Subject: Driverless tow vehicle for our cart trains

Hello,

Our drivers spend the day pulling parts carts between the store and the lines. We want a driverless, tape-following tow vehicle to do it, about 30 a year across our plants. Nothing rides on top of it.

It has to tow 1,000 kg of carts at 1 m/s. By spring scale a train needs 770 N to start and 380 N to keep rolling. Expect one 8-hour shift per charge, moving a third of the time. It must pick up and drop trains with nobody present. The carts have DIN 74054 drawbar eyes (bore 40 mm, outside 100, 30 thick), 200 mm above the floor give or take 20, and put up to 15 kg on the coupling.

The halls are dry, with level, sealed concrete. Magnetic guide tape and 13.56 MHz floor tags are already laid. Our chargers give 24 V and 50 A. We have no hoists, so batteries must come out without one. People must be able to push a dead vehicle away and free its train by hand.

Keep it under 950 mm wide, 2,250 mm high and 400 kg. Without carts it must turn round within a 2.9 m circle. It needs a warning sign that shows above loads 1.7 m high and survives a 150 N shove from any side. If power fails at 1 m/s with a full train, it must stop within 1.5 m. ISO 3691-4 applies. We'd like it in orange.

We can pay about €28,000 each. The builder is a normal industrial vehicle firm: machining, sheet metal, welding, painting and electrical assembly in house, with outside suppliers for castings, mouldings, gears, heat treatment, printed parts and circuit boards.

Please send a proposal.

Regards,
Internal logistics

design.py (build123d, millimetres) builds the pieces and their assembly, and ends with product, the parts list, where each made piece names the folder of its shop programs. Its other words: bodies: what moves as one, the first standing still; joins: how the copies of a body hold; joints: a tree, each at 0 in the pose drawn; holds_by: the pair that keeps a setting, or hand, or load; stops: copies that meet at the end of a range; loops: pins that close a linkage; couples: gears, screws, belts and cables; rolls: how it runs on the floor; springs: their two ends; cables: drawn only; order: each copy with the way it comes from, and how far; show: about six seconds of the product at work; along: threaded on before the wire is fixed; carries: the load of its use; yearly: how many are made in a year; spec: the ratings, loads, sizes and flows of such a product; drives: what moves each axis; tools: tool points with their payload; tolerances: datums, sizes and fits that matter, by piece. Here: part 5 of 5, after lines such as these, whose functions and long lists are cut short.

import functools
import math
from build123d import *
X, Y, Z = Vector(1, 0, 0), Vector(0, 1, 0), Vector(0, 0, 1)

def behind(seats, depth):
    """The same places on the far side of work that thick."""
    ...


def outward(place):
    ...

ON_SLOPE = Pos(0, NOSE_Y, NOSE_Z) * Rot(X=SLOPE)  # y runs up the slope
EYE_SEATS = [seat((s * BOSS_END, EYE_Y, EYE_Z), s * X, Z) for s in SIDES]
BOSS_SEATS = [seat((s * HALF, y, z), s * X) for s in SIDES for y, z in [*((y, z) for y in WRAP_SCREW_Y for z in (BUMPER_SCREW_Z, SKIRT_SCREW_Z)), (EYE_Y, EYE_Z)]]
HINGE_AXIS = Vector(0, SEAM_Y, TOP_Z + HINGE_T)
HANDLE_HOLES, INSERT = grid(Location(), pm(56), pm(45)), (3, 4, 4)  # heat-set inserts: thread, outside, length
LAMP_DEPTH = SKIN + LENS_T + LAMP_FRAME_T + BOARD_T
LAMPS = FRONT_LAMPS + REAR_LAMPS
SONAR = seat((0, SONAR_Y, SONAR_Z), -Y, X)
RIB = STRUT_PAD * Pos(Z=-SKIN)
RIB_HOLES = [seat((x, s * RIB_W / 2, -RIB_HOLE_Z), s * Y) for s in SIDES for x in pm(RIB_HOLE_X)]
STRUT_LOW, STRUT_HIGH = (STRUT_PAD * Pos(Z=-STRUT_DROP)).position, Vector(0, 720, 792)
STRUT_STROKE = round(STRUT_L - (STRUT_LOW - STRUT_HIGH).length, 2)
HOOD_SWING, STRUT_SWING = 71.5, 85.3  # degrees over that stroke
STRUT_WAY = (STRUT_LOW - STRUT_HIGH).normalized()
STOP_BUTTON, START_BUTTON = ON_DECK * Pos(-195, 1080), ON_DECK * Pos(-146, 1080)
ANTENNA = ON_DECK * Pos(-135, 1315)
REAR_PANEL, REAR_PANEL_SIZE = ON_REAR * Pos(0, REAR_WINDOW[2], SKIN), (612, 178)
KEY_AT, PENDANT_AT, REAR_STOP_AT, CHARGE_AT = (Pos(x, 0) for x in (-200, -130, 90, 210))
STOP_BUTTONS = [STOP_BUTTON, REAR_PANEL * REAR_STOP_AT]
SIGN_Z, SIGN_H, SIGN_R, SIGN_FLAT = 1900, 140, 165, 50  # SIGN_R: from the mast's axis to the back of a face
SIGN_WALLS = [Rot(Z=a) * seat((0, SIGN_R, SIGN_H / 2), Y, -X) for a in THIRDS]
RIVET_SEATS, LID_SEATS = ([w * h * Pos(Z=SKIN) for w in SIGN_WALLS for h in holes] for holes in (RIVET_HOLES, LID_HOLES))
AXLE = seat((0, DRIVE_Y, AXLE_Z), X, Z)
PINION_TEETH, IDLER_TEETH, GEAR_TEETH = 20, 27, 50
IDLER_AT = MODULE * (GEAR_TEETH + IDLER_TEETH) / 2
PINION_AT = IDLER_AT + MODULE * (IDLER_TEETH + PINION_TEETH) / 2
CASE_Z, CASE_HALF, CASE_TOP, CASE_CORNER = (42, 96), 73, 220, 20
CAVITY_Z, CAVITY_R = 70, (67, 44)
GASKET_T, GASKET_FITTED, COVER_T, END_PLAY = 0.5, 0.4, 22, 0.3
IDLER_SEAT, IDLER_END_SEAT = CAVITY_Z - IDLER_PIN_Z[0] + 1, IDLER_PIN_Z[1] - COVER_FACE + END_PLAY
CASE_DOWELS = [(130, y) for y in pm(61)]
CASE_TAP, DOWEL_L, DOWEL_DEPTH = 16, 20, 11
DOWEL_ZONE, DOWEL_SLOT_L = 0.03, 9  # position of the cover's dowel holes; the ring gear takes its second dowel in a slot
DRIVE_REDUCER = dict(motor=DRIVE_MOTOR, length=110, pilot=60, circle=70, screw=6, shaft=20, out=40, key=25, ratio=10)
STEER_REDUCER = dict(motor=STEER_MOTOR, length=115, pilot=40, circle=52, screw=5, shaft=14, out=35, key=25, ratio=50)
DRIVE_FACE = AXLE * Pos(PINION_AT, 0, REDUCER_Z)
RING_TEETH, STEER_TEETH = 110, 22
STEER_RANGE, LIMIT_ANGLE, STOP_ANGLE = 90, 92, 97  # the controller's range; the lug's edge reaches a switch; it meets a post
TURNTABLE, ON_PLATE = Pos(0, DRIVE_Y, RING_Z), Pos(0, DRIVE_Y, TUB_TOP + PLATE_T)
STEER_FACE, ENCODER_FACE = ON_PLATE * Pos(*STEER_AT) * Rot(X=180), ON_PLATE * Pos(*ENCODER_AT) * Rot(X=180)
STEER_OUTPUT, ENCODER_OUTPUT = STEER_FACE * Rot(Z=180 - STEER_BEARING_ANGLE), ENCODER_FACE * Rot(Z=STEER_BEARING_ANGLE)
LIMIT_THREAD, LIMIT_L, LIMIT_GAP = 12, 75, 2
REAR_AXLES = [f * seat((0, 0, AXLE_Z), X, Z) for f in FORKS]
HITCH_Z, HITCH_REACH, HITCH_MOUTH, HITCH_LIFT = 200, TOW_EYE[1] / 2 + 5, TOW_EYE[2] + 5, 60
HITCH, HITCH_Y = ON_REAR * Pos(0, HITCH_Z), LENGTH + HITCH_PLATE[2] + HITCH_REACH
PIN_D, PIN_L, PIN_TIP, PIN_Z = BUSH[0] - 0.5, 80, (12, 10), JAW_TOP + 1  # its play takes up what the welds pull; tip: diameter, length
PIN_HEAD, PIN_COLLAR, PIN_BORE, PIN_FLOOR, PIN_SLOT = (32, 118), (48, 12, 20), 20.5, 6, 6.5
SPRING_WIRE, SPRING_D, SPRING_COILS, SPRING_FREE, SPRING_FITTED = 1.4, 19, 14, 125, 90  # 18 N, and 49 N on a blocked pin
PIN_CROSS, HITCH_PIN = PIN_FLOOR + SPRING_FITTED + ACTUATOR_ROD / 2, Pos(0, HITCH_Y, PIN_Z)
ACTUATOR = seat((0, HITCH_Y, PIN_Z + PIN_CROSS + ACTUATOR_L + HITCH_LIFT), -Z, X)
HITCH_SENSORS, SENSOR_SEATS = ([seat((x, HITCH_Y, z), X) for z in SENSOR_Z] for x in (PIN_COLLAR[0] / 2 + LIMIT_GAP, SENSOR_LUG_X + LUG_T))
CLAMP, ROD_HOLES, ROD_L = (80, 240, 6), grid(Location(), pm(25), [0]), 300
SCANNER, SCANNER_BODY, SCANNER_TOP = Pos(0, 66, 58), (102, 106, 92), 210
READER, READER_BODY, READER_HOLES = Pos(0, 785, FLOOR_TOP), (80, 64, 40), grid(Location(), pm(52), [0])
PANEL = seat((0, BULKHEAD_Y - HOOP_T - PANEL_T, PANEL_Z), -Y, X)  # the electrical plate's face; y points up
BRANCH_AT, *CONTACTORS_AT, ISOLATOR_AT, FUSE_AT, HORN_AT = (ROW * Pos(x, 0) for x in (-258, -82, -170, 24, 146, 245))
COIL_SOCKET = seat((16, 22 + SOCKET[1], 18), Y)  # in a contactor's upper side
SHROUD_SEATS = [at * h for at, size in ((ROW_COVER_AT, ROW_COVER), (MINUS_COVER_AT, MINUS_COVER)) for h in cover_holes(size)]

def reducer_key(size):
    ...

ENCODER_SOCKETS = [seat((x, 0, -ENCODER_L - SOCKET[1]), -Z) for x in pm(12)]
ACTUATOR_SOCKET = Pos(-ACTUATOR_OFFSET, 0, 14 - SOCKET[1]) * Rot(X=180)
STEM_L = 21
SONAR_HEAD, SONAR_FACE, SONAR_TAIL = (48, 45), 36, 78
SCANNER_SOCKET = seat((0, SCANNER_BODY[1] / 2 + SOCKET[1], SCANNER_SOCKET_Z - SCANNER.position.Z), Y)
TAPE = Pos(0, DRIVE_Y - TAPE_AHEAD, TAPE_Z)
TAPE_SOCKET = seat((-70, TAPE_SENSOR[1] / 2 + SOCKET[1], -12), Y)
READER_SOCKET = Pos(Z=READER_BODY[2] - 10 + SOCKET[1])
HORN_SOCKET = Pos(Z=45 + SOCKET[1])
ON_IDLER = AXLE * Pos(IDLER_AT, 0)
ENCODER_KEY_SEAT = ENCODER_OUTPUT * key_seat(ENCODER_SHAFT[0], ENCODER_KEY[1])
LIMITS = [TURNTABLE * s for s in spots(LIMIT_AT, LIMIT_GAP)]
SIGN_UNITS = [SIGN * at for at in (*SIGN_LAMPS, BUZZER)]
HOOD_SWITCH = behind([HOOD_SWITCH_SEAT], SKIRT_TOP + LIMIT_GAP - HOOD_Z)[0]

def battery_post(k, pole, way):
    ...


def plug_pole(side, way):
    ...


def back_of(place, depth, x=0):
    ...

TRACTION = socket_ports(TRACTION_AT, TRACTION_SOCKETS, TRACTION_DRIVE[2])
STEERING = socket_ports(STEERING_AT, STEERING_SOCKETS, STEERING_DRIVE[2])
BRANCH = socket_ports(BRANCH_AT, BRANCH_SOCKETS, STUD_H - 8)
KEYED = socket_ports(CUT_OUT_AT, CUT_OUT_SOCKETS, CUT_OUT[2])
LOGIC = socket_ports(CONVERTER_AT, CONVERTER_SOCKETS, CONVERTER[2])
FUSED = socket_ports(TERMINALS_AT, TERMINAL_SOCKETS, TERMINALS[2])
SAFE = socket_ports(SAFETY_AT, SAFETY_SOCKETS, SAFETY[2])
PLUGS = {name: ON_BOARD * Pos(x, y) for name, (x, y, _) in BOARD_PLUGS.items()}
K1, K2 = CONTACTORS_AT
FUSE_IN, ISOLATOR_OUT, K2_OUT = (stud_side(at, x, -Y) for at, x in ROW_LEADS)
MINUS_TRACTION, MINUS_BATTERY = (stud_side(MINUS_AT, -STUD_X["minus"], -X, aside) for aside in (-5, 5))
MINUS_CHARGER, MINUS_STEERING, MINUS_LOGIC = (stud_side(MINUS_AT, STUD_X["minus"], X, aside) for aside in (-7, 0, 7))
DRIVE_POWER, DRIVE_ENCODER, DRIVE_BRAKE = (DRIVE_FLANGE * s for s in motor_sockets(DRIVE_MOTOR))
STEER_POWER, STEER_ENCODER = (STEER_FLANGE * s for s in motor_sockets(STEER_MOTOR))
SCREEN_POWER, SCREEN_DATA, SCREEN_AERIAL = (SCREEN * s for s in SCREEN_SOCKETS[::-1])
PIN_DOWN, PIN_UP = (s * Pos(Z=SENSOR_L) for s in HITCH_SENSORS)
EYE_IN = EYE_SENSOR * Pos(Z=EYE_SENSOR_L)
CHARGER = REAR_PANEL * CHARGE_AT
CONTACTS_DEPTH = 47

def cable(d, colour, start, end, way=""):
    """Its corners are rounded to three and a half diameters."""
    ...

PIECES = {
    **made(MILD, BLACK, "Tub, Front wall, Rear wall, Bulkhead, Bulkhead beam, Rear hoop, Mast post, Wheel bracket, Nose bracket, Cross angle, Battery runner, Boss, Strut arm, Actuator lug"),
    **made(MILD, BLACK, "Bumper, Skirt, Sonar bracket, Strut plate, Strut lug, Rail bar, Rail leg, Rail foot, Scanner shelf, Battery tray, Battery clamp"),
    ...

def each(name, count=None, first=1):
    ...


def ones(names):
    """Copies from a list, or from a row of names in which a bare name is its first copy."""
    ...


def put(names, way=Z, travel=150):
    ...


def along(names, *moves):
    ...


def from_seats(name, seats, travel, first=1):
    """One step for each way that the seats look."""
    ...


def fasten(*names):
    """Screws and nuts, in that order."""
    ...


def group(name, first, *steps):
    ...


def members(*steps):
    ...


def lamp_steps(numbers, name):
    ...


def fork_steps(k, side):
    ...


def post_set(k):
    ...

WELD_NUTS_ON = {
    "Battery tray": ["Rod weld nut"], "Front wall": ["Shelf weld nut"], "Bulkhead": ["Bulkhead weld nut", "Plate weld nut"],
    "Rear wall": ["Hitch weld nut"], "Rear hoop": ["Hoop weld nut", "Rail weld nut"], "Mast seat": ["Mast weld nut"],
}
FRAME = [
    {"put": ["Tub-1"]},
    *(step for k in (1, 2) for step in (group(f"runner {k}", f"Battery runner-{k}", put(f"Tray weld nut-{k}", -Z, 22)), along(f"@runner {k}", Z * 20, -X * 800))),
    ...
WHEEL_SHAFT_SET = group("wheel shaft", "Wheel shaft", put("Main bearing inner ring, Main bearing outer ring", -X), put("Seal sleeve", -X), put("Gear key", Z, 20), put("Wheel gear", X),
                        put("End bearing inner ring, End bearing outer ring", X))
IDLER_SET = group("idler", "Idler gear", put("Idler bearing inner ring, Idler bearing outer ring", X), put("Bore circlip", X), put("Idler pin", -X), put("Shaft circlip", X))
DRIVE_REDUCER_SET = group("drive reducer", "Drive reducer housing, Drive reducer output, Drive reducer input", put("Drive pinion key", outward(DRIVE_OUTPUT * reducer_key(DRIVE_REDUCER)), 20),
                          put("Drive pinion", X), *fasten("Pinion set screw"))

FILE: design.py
STEERING_PLATE_SET = group(
    "steering plate", "Steering plate",
    group("steering reducer", "Steering reducer housing, Steering reducer output, Steering reducer input", put("Steering pinion key", outward(STEER_OUTPUT * reducer_key(STEER_REDUCER)), 30)),
    put("@steering reducer"), *fasten("Steering reducer screw"), put("Steering pinion", -Z), put("Pinion washer", -Z), *fasten("Steering pinion screw"),
    put("Steering motor stator, Steering motor rotor"), *fasten("Steering motor screw"),
    group("encoder", "Encoder body, Encoder shaft", put("Encoder key", outward(ENCODER_KEY_SEAT), 20)), put("@encoder"), *fasten("Encoder screw"), put("Encoder gear", -Z), *fasten("Encoder set screw"),
    put(each("Stop post", 2), -Z), *fasten("Stop post screw"), put(each("Limit switch", 2)), *fasten("Upper switch nut"), put(each("Lower switch nut"), -Z, 60),
    put(each("Grease nipple", 2), Z, 20),
)
DRIVE_UNIT = group(
    "drive unit", "Gear housing", put(each("Cover dowel", 2), X), put(each("Housing dowel", 2)),
    DRIVE_REDUCER_SET, put("@drive reducer", -X), *fasten("Drive reducer screw"), WHEEL_SHAFT_SET, put("@wheel shaft", X), IDLER_SET, put("@idler", X),
    put("Gasket", X), put("Gear cover", X), *fasten("Gear cover screw"), put("Shaft seal", -X), put("Gearbox plug-1, Gearbox plug-2, Breather", X, 20),
    put("Wheel key", Z, 20), put("Drive wheel hub, Drive tyre", -X, 300), put("Wheel washer", -X), put("Wheel nut", -X, 40),
    put("Drive motor stator, Drive motor rotor, Brake release lever", -X), *fasten("Drive motor screw"),
    group("tape sensor", "Tape bracket", put("Tape sensor", -Z), *fasten("Tape sensor screw")), put("@tape sensor", X, 300), *fasten("Tape bracket screw"),
    post_set(1), group("turntable", "Ring gear", put("Stop lug", -Z), *fasten("Stop lug screw"), put("@post 1", -Z, 200), put(each("Cable post screw", 2), -Z, 20)),
    put("@turntable"), *fasten("Housing screw"), put("Slewing bearing outer ring, Slewing bearing inner ring", Z, 200), *fasten("Outer slew screw"), put("Spigot ring", Z, 200),
    STEERING_PLATE_SET, put("@steering plate", Z, 200), *fasten("Inner slew screw"), put("Gear guard-1", Y, 200), put("Gear guard-2", -Y, 200), *fasten("Gear guard screw"),
)
HITCH_STEPS = [
    group("clevis", "Hitch plate", put(each("Hitch wedge", 2), Y), put(each("Hitch jaw", 2), Y), put(each("Hitch lip", 2), Y), put("Sensor lug"), put("Hitch bush-1", -Z), put("Hitch bush-2"),
          put("Hitch pin", Z, 200), put("Hitch spring"), put("Hitch actuator housing, Hitch actuator rod"), put("Spring pin", -X, 40),
          *from_seats("Hitch sensor", HITCH_SENSORS, 40), put("Eye sensor", -Z, 40), *fasten("Hitch sensor nut", "Eye sensor nut")),
    put("@clevis", Y), *fasten("Hitch screw"), put("Actuator shoulder screw", -X, 40), put("Hitch guard", Y), *fasten("Guard screw"), put(each("Earthing strap", 2), Y), *fasten("Strap screw"),
]
NOSE_STEPS = [
    group("scanner", "Scanner shelf", put("Scanner body, Scanner optics"), *fasten("Scanner screw")), put("@scanner", -Y, 200), *fasten("Shelf screw"),
    *(group(f"magnet {k}", f"Hood magnet-{k}", put(f"Magnet nut-{k}", -Z, 22)) for k in (1, 2)),
    group("skirt", "Skirt", put("@magnet 1", Z, 30), put("@magnet 2", Z, 30), *fasten("Magnet lock nut"),
          put("Hood switch", Z, 80), put("Hood switch nut-1", Z, 22), put("Hood switch nut-2", -Z, 70)),
    put("Bumper", -Y, 400), put("@skirt", -Y, 400), *fasten("Bumper screw", "Skirt screw"), *from_seats("Eye bolt", EYE_SEATS, 20),
]
ELECTRICS = [
    group("electrics", "Electrical plate", put(each("Standoff", 6), Y, 20), put(each("Plate grommet", 4), -Y, 20), put("Top hat rail", -Y), *fasten("Top hat screw"),
          put("Traction servo drive, Steering servo drive, Contactor-1, Contactor-2, Isolator, Fuse, Branch fuses, Minus post, Horn", -Y), *fasten("Unit screw"),
          put(each("Bus bar", 3), -Y, 30), *fasten("Stud nut"), put("Undervoltage relay, Converter, Fused terminals, Safety controller", -Y), put("Controller board", -Y), *fasten("Board screw")),
    along("@electrics", -Y * 50, X * 800), *fasten("Electrical plate screw"), post_set(2), put("@post 2"), put(each("Cable post screw", 2, 3), Z, 20),
    put("Switchgear cover, Minus cover", -Y, 100), put(each("Shroud screw", len(SHROUD_SEATS)), -Y, 100),
    group("battery", "Battery tray", *fasten("Rod weld nut"), put(each("Clamp rod", 2), Z, 20), put(each("Rod nut"), Z, ROD_L), put("Battery plug, Pull plug", -X, 40), *fasten("Plug screw"),
          put(each("Battery", 2), Z, 350), put("Battery clamp", Z, 30), *fasten("Clamp nut"), put([*each("Pole shoe", 3), "Pole fuse-1"], Z, 20)),
    put("@battery", -X, 800), *fasten("Tray screw"), put("Battery door", -X, 30), *fasten("Door screw"),
]
TOP_STEPS = [
    group("top cover", "Top cover", put(each("Clinch nut", 6), -Z, 20), *lamp_steps((3, 4), "Rear")), put("@top cover", Z, 250), *fasten("Cover screw"),
    group("deck", "Deck", put("Stop button body, Stop button head"), put("Start button body, Start button head"), put("Aerial"), *fasten("Deck unit nut"),
          put("Stop button contacts, Start button contacts", -Z), put("Screen case, Screen glass"), *fasten("Screen screw")),
    put("@deck"), *fasten("Deck screw"),
    group("rail", "Rail bar", put("Rail leg-1", X), put("Rail leg-2", -X), put(each("Rail foot", 2), -Y)), put("@rail", Y), *fasten("Rail screw"),
    group("sign", "Sign floor", put("Cable gland-3"), put("Gland nut-3", -Z, 22), put("Sign lamp-1, Sign lamp-2, Buzzer", -Z, 40), *fasten("Sign unit nut"),
          put(each("Sign corner", 3)), *from_seats("Sign face", SIGN_WALLS, 30), *from_seats("Blind rivet", RIVET_SEATS, 20)),
    group("sign lid", "Sign lid", *from_seats("Lid nut", behind(LID_SEATS, 0), 20)),
    group("mast", "Mast", put("Mast flange-1", -Z), put("Mast flange-2"), put("@sign"), *fasten("Sign screw", "Sign nut"), put("@sign lid"), *fasten("Lid screw")),
    put("@mast"), *fasten("Mast screw"),
]
HOOD_SET = group(
    "hood", "Hood", put("Hood rib", -outward(ON_SLOPE), 400), *from_seats("Small grommet", [RIB * h for h in RIB_HOLES], 20),
    group("handle", "Handle", put(each("Handle insert", len(HANDLE_HOLES)), -outward(ON_SLOPE), 40)),
    put("@handle", outward(ON_SLOPE)), *fasten("Handle screw"), *lamp_steps((1, 2), "Front"), put("Cable gland-1", outward(ON_SLOPE)), put("Gland nut-1", -outward(ON_SLOPE), 22),
    put("Sonar bracket", outward(ON_SLOPE)), *fasten("Sonar screw", "Sonar bracket nut"), put("Sonar barrel, Sonar head, Sonar face", -Y), put("Sonar nut", Y, 90),
    *(put(f"Fixed hinge leaf-{k}, Moving hinge leaf-{k}") for k in (1, 2, 3)), *fasten("Hood hinge screw", "Hinge nut"),
    group("gas spring", "Strut plate", put("Strut lug", -outward(ON_SLOPE)), put("Gas spring tube, Gas spring rod", -X), put("Strut shoulder screw-2", -X)),
    put("@gas spring", -outward(ON_SLOPE), 400), *fasten("Strut plate screw"),
)
CLOSING_STEPS = [
    # The hinges are screwed on with the gas spring hanging free. Then the hood is held wide open, where the spring has its free length, and its eye is pinned to the arm.
    HOOD_SET, along("@hood", outward(ON_SLOPE) * 60, Z * 600), *fasten("Frame hinge screw"), along("Strut shoulder screw-1", -X * 30, -Z * 385, Y * 30, -X * 450),
    put("Left panel", X), put("Right panel", -X), *fasten("Panel screw"),
    group("rear panel", "Rear panel", put("Key switch, Pendant socket, Charge socket", Y), put("Stop button body-2, Stop button head-2", Y), *fasten("Rear unit nut", "Charge socket nut"),
          put("Key switch contacts, Stop button contacts-2", -Y)),
    put("@rear panel", Y), *fasten("Rear panel screw"),
]

MOVING = {
    "drive wheel": ones("Wheel shaft, Wheel gear, Gear key, Wheel key, Main bearing inner ring, End bearing inner ring, Seal sleeve, Drive wheel hub, Drive tyre, Wheel washer, Wheel nut"),
    "idler": ones("Idler gear, Idler bearing outer ring, Bore circlip"),
    "drive pinion": ones("Drive pinion, Drive pinion key, Pinion set screw, Drive reducer output"),
    "drive rotor": ones("Drive motor rotor, Drive reducer input"),
    "steering pinion": ones("Steering pinion, Steering pinion key, Pinion washer, Steering pinion screw, Steering reducer output"),
    "steering rotor": ones("Steering motor rotor, Steering reducer input"),
    "encoder gear": ones("Encoder gear, Encoder key, Encoder set screw, Encoder shaft"),
    "left wheel": ones("Rear wheel centre-1, Rear tyre-1"),
    "right wheel": ones("Rear wheel centre-2, Rear tyre-2"),
    "hitch rod": ones("Hitch actuator rod, Spring pin"),
    "hitch pin": ones("Hitch pin, Hitch spring"),
    "hood": [c for c in members(HOOD_SET) if not c.startswith(("Fixed", "Gas spring"))],
    "strut tube": ["Gas spring tube-1"],
    "strut rod": ["Gas spring rod-1"],
}
STILL = members(STEERING_PLATE_SET) + ones("Slewing bearing inner ring, Spigot ring") + each("Gear guard", 2) + each("Gear guard screw") + each("Inner slew screw")
TURNING = [c for c in members(DRIVE_UNIT) if c not in STILL and not any(c in body for body in MOVING.values())]


def joined(kind, to, *names):
    return [[name, to, kind] for row in names for name in ones(row)]


def hinge(name, on, place, axis, moves=None, **more):
    return {"name": name, "type": "hinge", "on": on, "moves": moves or name, "at": tuple(place), "axis": tuple(axis), **more}


def geared(follows, drive, ratio, between, **more):
    return {"follows": follows, "drive": drive, "ratio": ratio, "between": ones(between), **more}


def dowelled(joint_z, seat_z, dowel_z):
    """One side of the gearbox's joint. Datums: the joint face, the wheel bearing's seat, the idler pin's seat."""
    return {"general": "ISO 2768-mK", "datums": [(PINION_AT, CASE_HALF - 3, joint_z), (0, 0, seat_z), (IDLER_AT, 0, seat_z)],
            "features": [{"at": (x, y, dowel_z), "size": "H7", "position": DOWEL_ZONE} for x, y in CASE_DOWELS]}


JOINS = [
    *joined("weld", "Tub-1", "Front wall, Rear wall, Bulkhead, Mast post", each("Wheel bracket", 2), each("Cross angle", 2), each("Battery runner", 2), each("Boss", len(BOSS_SEATS))),
    *(j for sheet, names in WELD_NUTS_ON.items() for j in joined("weld", f"{sheet}-1", *map(each, names))),
    *(j for k in (1, 2) for sheet, nut in (("Cross angle", "Angle"), ("Nose bracket", "Nose")) for j in joined("weld", f"{sheet}-{k}", f"{nut} weld nut-{k}, {nut} weld nut-{k + 2}")),
    *joined("weld", "Front wall-1", each("Nose bracket", 2)),
    *joined("weld", "Rear wall-1", "Rear hoop"),
    *joined("weld", "Rear hoop-1", "Mast seat, Actuator lug"),
    *joined("weld", "Mast post-1", "Mast seat, Rear wall"),
    *joined("weld", "Bulkhead-1", "Strut arm, Bulkhead beam"),
    *joined("weld", "Hood-1", "Hood rib"),
    *joined("weld", "Strut plate-1", "Strut lug"),
    *joined("weld", "Rail bar-1", each("Rail leg", 2)),
    *joined("weld", "Mast-1", each("Mast flange", 2)),
    *joined("weld", "Hitch plate-1", each("Hitch jaw", 2), each("Hitch wedge", 2)),
    *joined("weld", "Hitch jaw-2", "Sensor lug"),
    *([f"{a}-{k}", f"{b}-{k}", "weld"] for k in (1, 2) for a, b in (("Hitch lip", "Hitch jaw"), ("Tray weld nut", "Battery runner"))),
    *(j for k in (1, 2) for j in (*joined("weld", f"Fork plate-{k}", each("Fork cheek", 2, 2 * k - 1)), [f"Rail foot-{k}", f"Rail leg-{k}", "weld"], [f"Hitch bush-{k}", f"Hitch jaw-{k}", "press"])),
    *joined("press", "Gear housing-1", "Shaft seal", each("Cover dowel", 2), each("Housing dowel", 2)),
    *joined("press", "Wheel shaft-1", "Main bearing inner ring, End bearing inner ring"),
    *joined("press", "Idler gear-1", "Idler bearing outer ring"),
    *joined("press", "Hitch actuator rod-1", "Spring pin"),
    *joined("glue", "Screen case-1", "Screen glass"),
    *joined("snap", "Top hat rail-1", "Undervoltage relay, Converter, Fused terminals, Safety controller"),
    # Self-clinching parts hold by the sheet that flows into their groove, not by interference
    *joined("press", "Top cover-1", each("Clinch nut", 6)),
    *joined("press", "Electrical plate-1", each("Standoff", 6)),
    *joined("press", "Sign lid-1", each("Lid nut", len(LID_SEATS))),
    *joined("press", "Handle-1", each("Handle insert", len(HANDLE_HOLES))),  # they are melted in, and hold by their knurl
]
TOWED_PULL = 770  # N, to start 1,000 kg of carts; it leaves 170 kg on the drive wheel, which grips from a friction of 0.5

product = {
    "name": "Towing AGV",
    "yearly": 30,
    "pieces": PIECES,
    "bodies": {"frame": ["Tub-1"], "turntable": TURNING, **MOVING},
    "joins": JOINS,
    "joints": [
        hinge("steering", "frame", TURNTABLE.position, Z, "turntable", range=[-STEER_RANGE, STEER_RANGE]),
        hinge("drive wheel", "turntable", AXLE.position, X),
        hinge("idler", "turntable", ON_IDLER.position, X),
        hinge("drive pinion", "turntable", DRIVE_FACE.position, X),
        hinge("drive rotor", "turntable", DRIVE_FACE.position, X),
        hinge("steering pinion", "frame", STEER_FACE.position, Z),
        hinge("steering rotor", "frame", STEER_FACE.position, Z),
        hinge("encoder gear", "frame", ENCODER_FACE.position, Z),
        hinge("left wheel", "frame", REAR_AXLES[0].position, X),
        hinge("right wheel", "frame", REAR_AXLES[1].position, X),
        {"name": "hitch", "type": "slide", "on": "frame", "moves": "hitch rod", "at": tuple(HITCH_PIN.position), "axis": tuple(Z), "range": [0, HITCH_LIFT]},
        {"name": "hitch pin", "type": "slide", "on": "hitch rod", "moves": "hitch pin", "at": tuple(HITCH_PIN.position), "axis": tuple(Z), "range": [0, HITCH_LIFT]},
        hinge("hood", "frame", HINGE_AXIS, -X, range=[0, HOOD_SWING]),
        hinge("strut tube", "frame", STRUT_HIGH, -X, range=[0, STRUT_SWING]),
        # A hand lifts the hood. The spring holds it from 16 degrees up; below that its weight and the magnets hold it shut
        {"name": "hood lift", "type": "slide", "on": "strut tube", "moves": "strut rod", "at": tuple(STRUT_LOW), "axis": tuple(STRUT_WAY), "range": [0, STRUT_STROKE], "holds_by": ["Gas spring rod-1", "Gas spring tube-1"]},
    ],
    "loops": [{"between": ["strut rod", "hood"], "at": tuple(STRUT_LOW), "axis": tuple(X)}],
    "stops": [
        {"joint": "hood lift", "at": 0, "between": ["Hood-1", "Hood magnet-1"]},
        {"joint": "hood lift", "at": STRUT_STROKE, "between": ["Gas spring rod-1", "Gas spring tube-1"]},
        {"joint": "hitch", "at": HITCH_LIFT, "between": ["Hitch actuator rod-1", "Hitch actuator housing-1"]},  # its own end switches stop it at both ends
        *({"joint": "hitch pin", "at": end, "between": ["Hitch pin-1", "Spring pin-1"]} for end in (0, HITCH_LIFT)),
    ],
    "springs": [{"copy": "Hitch spring-1", "from": ["hitch pin", (0, HITCH_Y, PIN_Z + PIN_FLOOR)], "to": ["hitch rod", (0, HITCH_Y, PIN_Z + PIN_FLOOR + SPRING_FITTED)]}],
    "couples": [
        geared("idler", "drive wheel", -GEAR_TEETH / IDLER_TEETH, "Idler gear, Wheel gear"),
        geared("drive pinion", "idler", -IDLER_TEETH / PINION_TEETH, "Drive pinion, Idler gear"),
        geared("drive rotor", "drive pinion", DRIVE_REDUCER["ratio"], "Drive reducer input, Drive reducer output", unit=True),
        geared("steering pinion", "steering", -RING_TEETH / STEER_TEETH, "Steering pinion, Ring gear"),
        geared("steering rotor", "steering pinion", STEER_REDUCER["ratio"], "Steering reducer input, Steering reducer output", unit=True),
        geared("encoder gear", "steering", -RING_TEETH / STEER_TEETH, "Encoder gear, Ring gear"),
    ],
    "drives": [
        {"joint": "drive wheel", "by": ones("Drive motor stator, Drive motor rotor"), "rated": 54, "peak": 108, "speed": 720, "brake": True},  # 25:1 at 90%; its drive keeps the peak under the reducer's rating
        {"joint": "steering", "by": ones("Steering motor stator, Steering motor rotor"), "rated": 100, "peak": 160, "speed": 60, "brake": False},  # 250:1; its drive keeps the peak under the reducer's rating
        {"joint": "hitch", "by": ones("Hitch actuator housing, Hitch actuator rod"), "rated": 300, "peak": 300, "speed": 30, "brake": True},
    ],
    "tools": [{"on": "Hitch jaw-1", "at": (0, HITCH_Y, HITCH_Z), "payload_kg": 15}],  # the tow bar's weight on the lower jaw; the rated load is the pull under "carries"
    "rolls": {"along": tuple(-Y), "wheels": [["drive wheel", "Drive tyre-1"], ["left wheel", "Rear tyre-1"], ["right wheel", "Rear tyre-2"]], "driven_by": "drive wheel"},
    "carries": [{"on": ["Hitch pin-1"], "newtons": TOWED_PULL, "way": tuple(Y)}],
    # Battery rail: two 12 V 140 Ah batteries in series, 24 V, 55 A rated and 130 A peak, in 25 mm2 cores and 60 mm2 bars. It passes a 125 A fuse on the pole,
    #   the plug, the 100 A fuse, the isolator and contactors K1 and K2 to the traction drive; all returns meet on the minus post.
    # Branches, each fused where it begins: behind the isolator the charger's socket (50 A, 10 mm2) and the undervoltage relay (20 A, 4 mm2); behind K2 the steering drive (25 A, 6 mm2).
    #   Two screwed covers shut in the studs and bars; the battery's plug is pulled before they come off.
    # The undervoltage relay feeds the converter only while the key stands at automatic or service. At off all logic is dead, K1 and K2 are out and the brake is closed;
    #   the relay's 1 mA is all that is drawn, and the charger still reaches the batteries. The board warns and parks at 23.5 V; after 60 s under 23 V the relay opens, until 25 V are back.
    # Logic rail: the converter gives 24 V 10 A through five 4 A fuses to the safety controller, the board, the hitch's relays, the screen and the traction
    #   drive's precharge input, which fills both drives' capacitors through a resistor before K1 and K2 may close.
    # 5 V rail: the board's own regulator, 0.1 A, for its processor and CAN transceiver.
    # Drive motor (40 A, 80 A peak): the traction drive, by a torsion cable of 4 x 6 mm2. Its encoder and the switch on its hand release: a second cable.
    # Brake coil (24 V 0.5 A): a third cable, from the safety controller's safe output, which switches and tests both poles. All three rise through the turntable's bore.
    #   The drive only asks for the brake to open, over its enable cable; no fault in the drive can hold it open.
    # Steering motor (11 A, 22 A peak) and its encoder: the steering drive.
    # Safety controller, inputs: both stop buttons, start button, key switch, scanner (which it feeds), hood switch, the charger's pilot contacts, the pendant's
    #   enabling switch, wheel speed and direction, steering angle, and the mirror contacts of K1 and K2. Outputs: K1, K2, both drives' torque enable, the brake, the hitch's relay coils.
    #   It has the steering angle twice, from the absolute encoder and from the steering motor's, and stops when they differ by 2 degrees.
    #   It picks the scanner's field by speed and angle, and holds reversing and turns over 30 degrees to 0.3 m/s, with horn and lamps on.
    #   When the scanner trips, the motor ramps down under its watch; then the torque goes off and the brake closes on a standing wheel. K1 and K2 stay in.
    #   A stop button, the open hood, the charger's plug or too high a speed also drop K1 and K2 after the ramp. Only a fault or the key at off stops it on the brake alone:
    #   800 N at the tyre, 1.3 m with the full train.
    #   With the hood open it moves only with the key at service and the enabling switch held. It starts when the start button is let go, never within 2 s of a stop's release.
    # Drives, absolute encoder, tape sensor, tag reader, screen and pendant: the board's CAN plugs, which carry their 24 V.
    # Limit switches, ultrasonic sensor and the hitch's three sensors: inputs of the board. It tows only with the eye in and the pin down, and leaves a cart only with the pin up.
    # Hitch actuator (24 V 2 A): the board's two reversing relays. Four lamps, sign lamps with buzzer, and horn: its transistor outputs.
    # Every cable but the single cores of the battery rail and its branches has its own return.
    "cables": [
        # battery rail
        cable(9, "black", battery_post(0, 0, -X), battery_post(1, 1, X)),  # series link
        cable(9, "red", battery_post(1, 0, -X), plug_pole(1, -Y), "x z280 y880,z200 z95 y"),  # plus to the plug
        cable(9, "black", battery_post(0, 1, Y), plug_pole(-1, -Y), "y1032 x z95 y"),  # minus to the plug
        cable(9, "red", FUSE_IN, plug_pole(1, Y), "z513 y700 x-25,z475 y x-350 x,z290"),  # plug to fuse
        cable(9, "black", MINUS_BATTERY, plug_pole(-1, Y), "x25 y x-350 x,z290"),  # plug to minus post
        cable(9, "red", K2_OUT, TRACTION["plus"], "z513 y727 x,z"),  # K2 to the traction drive
        cable(9, "black", MINUS_TRACTION, TRACTION["minus"], "x40 x-20,y750,z501 x,z"),  # minus to the traction drive
        # branches
        cable(9, "red", ISOLATOR_OUT, BRANCH["feed"], "z513 y727 x,z"),  # isolator to the branch fuses
        cable(9, "red", TRACTION["link"], BRANCH["link"], "33 x,z"),  # traction drive to the steering drive's fuse
        cable(6, "red", BRANCH["steering"], STEERING["plus"], "21 x-195,z538 x165 x,z"),  # steering drive, plus
        cable(6, "black", MINUS_STEERING, STEERING["minus"], "x128 y745,z470 x,z"),  # steering drive, minus
        cable(7, "red", BRANCH["charger"], back_of(CHARGER, STEM_L, 9), "30 z488 x-25 y1200 x,z"),  # charger plus
        cable(7, "black", MINUS_CHARGER, back_of(CHARGER, STEM_L, -9), "x140 y734,z455 x19,z483 y1200 x,z"),  # charger minus
        cable(5, "red", BRANCH["converter"], KEYED["plus"], "20 x-251,z612 y730,z630 x,z"),  # 20 A fuse to the undervoltage relay
        cable(5, "red", KEYED["out"], LOGIC["plus"], "40 x"),  # converter plus
        cable(5, "black", MINUS_LOGIC, LOGIC["minus"], "x128 y752 z620 x-200,y720 x,z"),  # converter minus
        cable(3, "black", KEYED["minus"], LOGIC["onward"], "35 x"),  # undervoltage relay's minus
        cable(4, "blue", KEYED["key"], back_of(REAR_PANEL * KEY_AT, CONTACTS_DEPTH, -5), "20 z760 x-10 x6,z727 y1292 x,z"),  # key switch to the undervoltage relay
        # motors
        cable(16, "orange", DRIVE_POWER, TRACTION["motor"], "@turntable y660 x0 y533 z335 y503,z400 z477 @frame z633 x-227,y705 z453 x,y775"),  # drive motor
        cable(5, "yellow", DRIVE_BRAKE, SAFE["brake"], "@turntable y672 x12 y548 z290 y524,z325 y502,z385 x6,y494,z445 z477 @frame z644 x-236,y711 z512 x-239,z490 z425 x-180,y727 x,y690,z470 z"),  # brake coil
        cable(6, "green", DRIVE_ENCODER, TRACTION["encoder"], "@turntable y680 x19 y548 z290 y520,z325 x16,y494,z385 x0,y492,z435 z477 @frame z640 x-238,y704 z400 x,y715 y745,z"),  # drive encoder
        cable(7, "orange", STEER_POWER, STEERING["motor"], "30 y690 x,z"),  # steering motor
        cable(6, "green", STEER_ENCODER, STEERING["encoder"], "25 z"),  # steering encoder
        # logic rail
        cable(5, "blue", LOGIC["out"], FUSED["feed"], "20 x"),  # converter to terminals
        cable(4, "blue", FUSED["safety"], SAFE["feed"], "75 x,z"),  # safety controller
        cable(5, "blue", FUSED["board"], PLUGS["supply"], "20 z628 x60 x,z"),  # controller board
        cable(4, "blue", FUSED["hitch"], PLUGS["hitch feed"], "110 x,z"),  # hitch relays
        cable(4, "blue", FUSED["precharge"], TRACTION["precharge"], "42 x,z"),  # precharge
        cable(4, "blue", FUSED["screen"], SCREEN_POWER, "85 x10,z730 y x"),  # screen
        # stop circuit
        cable(5, "yellow", SAFE["second"], PANEL * K2 * COIL_SOCKET, "20 x,z635 y"),  # coil and mirror contact of K2
        cable(5, "yellow", SAFE["first"], PANEL * K1 * COIL_SOCKET, "20 x,z635 y"),  # coil and mirror contact of K1
        cable(4, "yellow", SAFE["traction"], TRACTION["enable"], "30 z600 x,y740,z560 z"),  # safe stop, traction
        cable(4, "yellow", SAFE["steering"], STEERING["enable"], "17 x z"),  # safe torque off, steering
        cable(4, "grey", SAFE["board"], PLUGS["safety"], "15 x,z"),  # state to the board
        cable(4, "yellow", SAFE["start"], back_of(START_BUTTON, CONTACTS_DEPTH, 5), "15 x5,z722 y x"),  # start button
        cable(4, "yellow", SAFE["stop"], back_of(STOP_BUTTON, CONTACTS_DEPTH, 5), "22 x5,z715 y x"),  # stop button
        cable(4, "yellow", SAFE["rear_stop"], back_of(STOP_BUTTONS[1], CONTACTS_DEPTH, 5), "29 x12,z711 y1280 x"),  # rear stop button
        cable(4, "yellow", SAFE["key"], back_of(REAR_PANEL * KEY_AT, CONTACTS_DEPTH, 5), "29 x20,z655 y1290 x z"),  # key switch
        cable(4, "yellow", SAFE["charger"], back_of(CHARGER * Pos(0, 11), STEM_L), "35 x5,z660 y1220 x,z"),  # charger's pilot contacts
        cable(4, "yellow", SAFE["pendant"], back_of(REAR_PANEL * PENDANT_AT, STEM_L, -4), "22 x10,z656 y1270 x z"),  # enabling switch
        cable(5, "yellow", SCANNER * SCANNER_SOCKET, SAFE["scanner"], "y205 x-320 y740 z415 y680 z x"),  # scanner
        cable(4, "yellow", HOOD_SWITCH * Pos(Z=LIMIT_L), SAFE["hood"], "z250 x-11,y138 z200 y195 x-328 y748 z405 y688 z x"),  # hood switch
        cable(5, "green", TRACTION["speed"], SAFE["speed"], "92 x,z"),  # wheel speed and direction
        cable(5, "purple", ENCODER_FACE * ENCODER_SOCKETS[1], SAFE["angle"], "60 x,y698 z"),  # steering angle
        cable(5, "green", STEERING["position"], SAFE["motor_angle"], "133 x186 z x"),  # steering motor's angle
        # CAN bus and sensors
        cable(5, "purple", PLUGS["drives"], TRACTION["bus"], "75 z505 x z"),  # traction drive
        cable(5, "purple", TRACTION["onward"], STEERING["bus"], "20 z415 x z"),  # on to the steering drive
        cable(5, "purple", ENCODER_FACE * ENCODER_SOCKETS[0], PLUGS["encoder"], "100 y675 x z"),  # absolute encoder
        cable(5, "purple", TAPE * TAPE_SOCKET, PLUGS["tape"], "@turntable 25 z262 x-8,y430,z298 y478 z380 x-6,y494,z425 z477 @frame z635 x-236,y699 z390 x-130,y728 x z"),  # tape sensor
        cable(5, "purple", READER * READER_SOCKET, PLUGS["reader"], "z370 x y742 z"),  # tag reader
        cable(4, "grey", LIMITS[0] * Pos(Z=LIMIT_L), PLUGS["limit left"], "20 x206 y660 z"),  # left limit switch
        cable(4, "grey", LIMITS[1] * Pos(Z=LIMIT_L), PLUGS["limit right"], "20 y680 x z"),  # right limit switch
        cable(4, "black", back_of(SONAR, SONAR_TAIL), PLUGS["sonar"], "@hood y627.31 y665.6,z787.9 y750,z842,x40 x80 @frame y780,z810 x z"),  # ultrasonic sensor
        cable(4, "grey", PLUGS["pin down"], PIN_DOWN, "40 z662 x24 y1250 x60 z328 y1420 x77,z y"),  # hitch pin down
        cable(4, "grey", PLUGS["pin up"], PIN_UP, "46 z667 x24 y1240 x66 z340 y1415 x77,y1435,z y"),  # hitch pin up
        cable(4, "grey", PLUGS["tow eye"], EYE_IN, "52 z672 x20 y1256 x50 z122 y x"),  # eye in the hitch

        # outputs and deck
        cable(5, "black", PLUGS["hitch"], ACTUATOR * ACTUATOR_SOCKET, "20 z665 x10 y1265 z596 x-52 y1420 x,y"),  # hitch actuator
        cable(4, "grey", PLUGS["horn"], PANEL * HORN_AT * HORN_SOCKET, "65 z"),  # horn
        cable(5, "grey", PLUGS["screen"], SCREEN_DATA, "30 x20,z730 y x,z805"),  # screen data
        cable(3, "black", back_of(ANTENNA, STEM_L), SCREEN_AERIAL, "25 y x"),  # aerial
        cable(4, "grey", PLUGS["pendant"], back_of(REAR_PANEL * PENDANT_AT, STEM_L, 4), "35 z660 x15 y1300 x z"),  # pendant socket
        cable(5, "grey", PLUGS["sign"], back_of(SIGN_UNITS[2], STEM_L), "25 x25,z715 y1115 x,y1290,z790 y1362 z1960 y"),  # buzzer and sign lamps
        cable(3, "grey", back_of(SIGN_UNITS[2], STEM_L, 7), back_of(SIGN_UNITS[0], STEM_L), "15 x,y"),  # left sign lamp
        cable(3, "grey", back_of(SIGN_UNITS[2], STEM_L, -7), back_of(SIGN_UNITS[1], STEM_L), "15 x,y"),  # right sign lamp
        cable(4, "grey", back_of(LAMPS[2], LAMP_DEPTH), PLUGS["rear left"], "50 y915 x15,z674 y810 z x"),  # left rear lamp
        cable(4, "grey", back_of(LAMPS[3], LAMP_DEPTH), PLUGS["rear right"], "25 y900 x20,z715 y800 z x"),  # right rear lamp
        cable(4, "grey", back_of(LAMPS[0], LAMP_DEPTH), PLUGS["front left"], "@hood x275,y133 z500.2 y760,z847.8 x60 @frame y790,z820 x215 z"),  # left front lamp
        cable(4, "grey", back_of(LAMPS[1], LAMP_DEPTH), PLUGS["front right"], "@hood x-275,y133 z500.2 y770,z853.3 x30 @frame y800,z830 x240 z"),  # right front lamp
    ],
    # Weldments are coated before anything is screwed to them, and cables are laid before the covers go on
    "order": [
        *FRAME, *fork_steps(1, 1), *fork_steps(2, -1), *fasten("Fork screw"),
        DRIVE_UNIT, along("@drive unit", Z * 380, -Y * 600), *fasten("Steering plate screw"),
        *HITCH_STEPS, *NOSE_STEPS, *ELECTRICS, *TOP_STEPS, *CLOSING_STEPS,
    ],
    "show": [
        {"move": {"hitch": HITCH_LIFT}, "seconds": 0.7},
        {"move": {"drive wheel": -180}, "seconds": 1.1},
        {"move": {"hitch": 0}, "seconds": 0.7},
        {"move": {"drive wheel": 360}, "seconds": 2},
        {"move": {"hood lift": 130}, "seconds": 1},
        {"move": {"steering": 60}, "seconds": 1},
        {"move": {"steering": -60}, "seconds": 1.5},
        {"move": {"steering": 0, "hood lift": 0}, "seconds": 1},
    ],
    "tolerances": {
        "Gear housing": dowelled(CASE_Z[1], CAVITY_Z - IDLER_SEAT / 2, CASE_Z[1] - DOWEL_DEPTH / 2),
        "Gear cover": dowelled(0, IDLER_END_SEAT / 2, COVER_T / 2),
    },
    "spec": {
        "grams": 300000,
        "size": [None, None, SIGN_Z + SIGN_H],
        "volts": 24,
        "ip": 20,  # for dry halls only
        "run_hours": 8,
        "loads": [{"on": "Hitch pin-1", "newtons": TOWED_PULL, "way": tuple(Y)}, {"joint": "drive wheel", "newton_metres": 108}, {"joint": "steering", "newton_metres": 160}],
    },
}
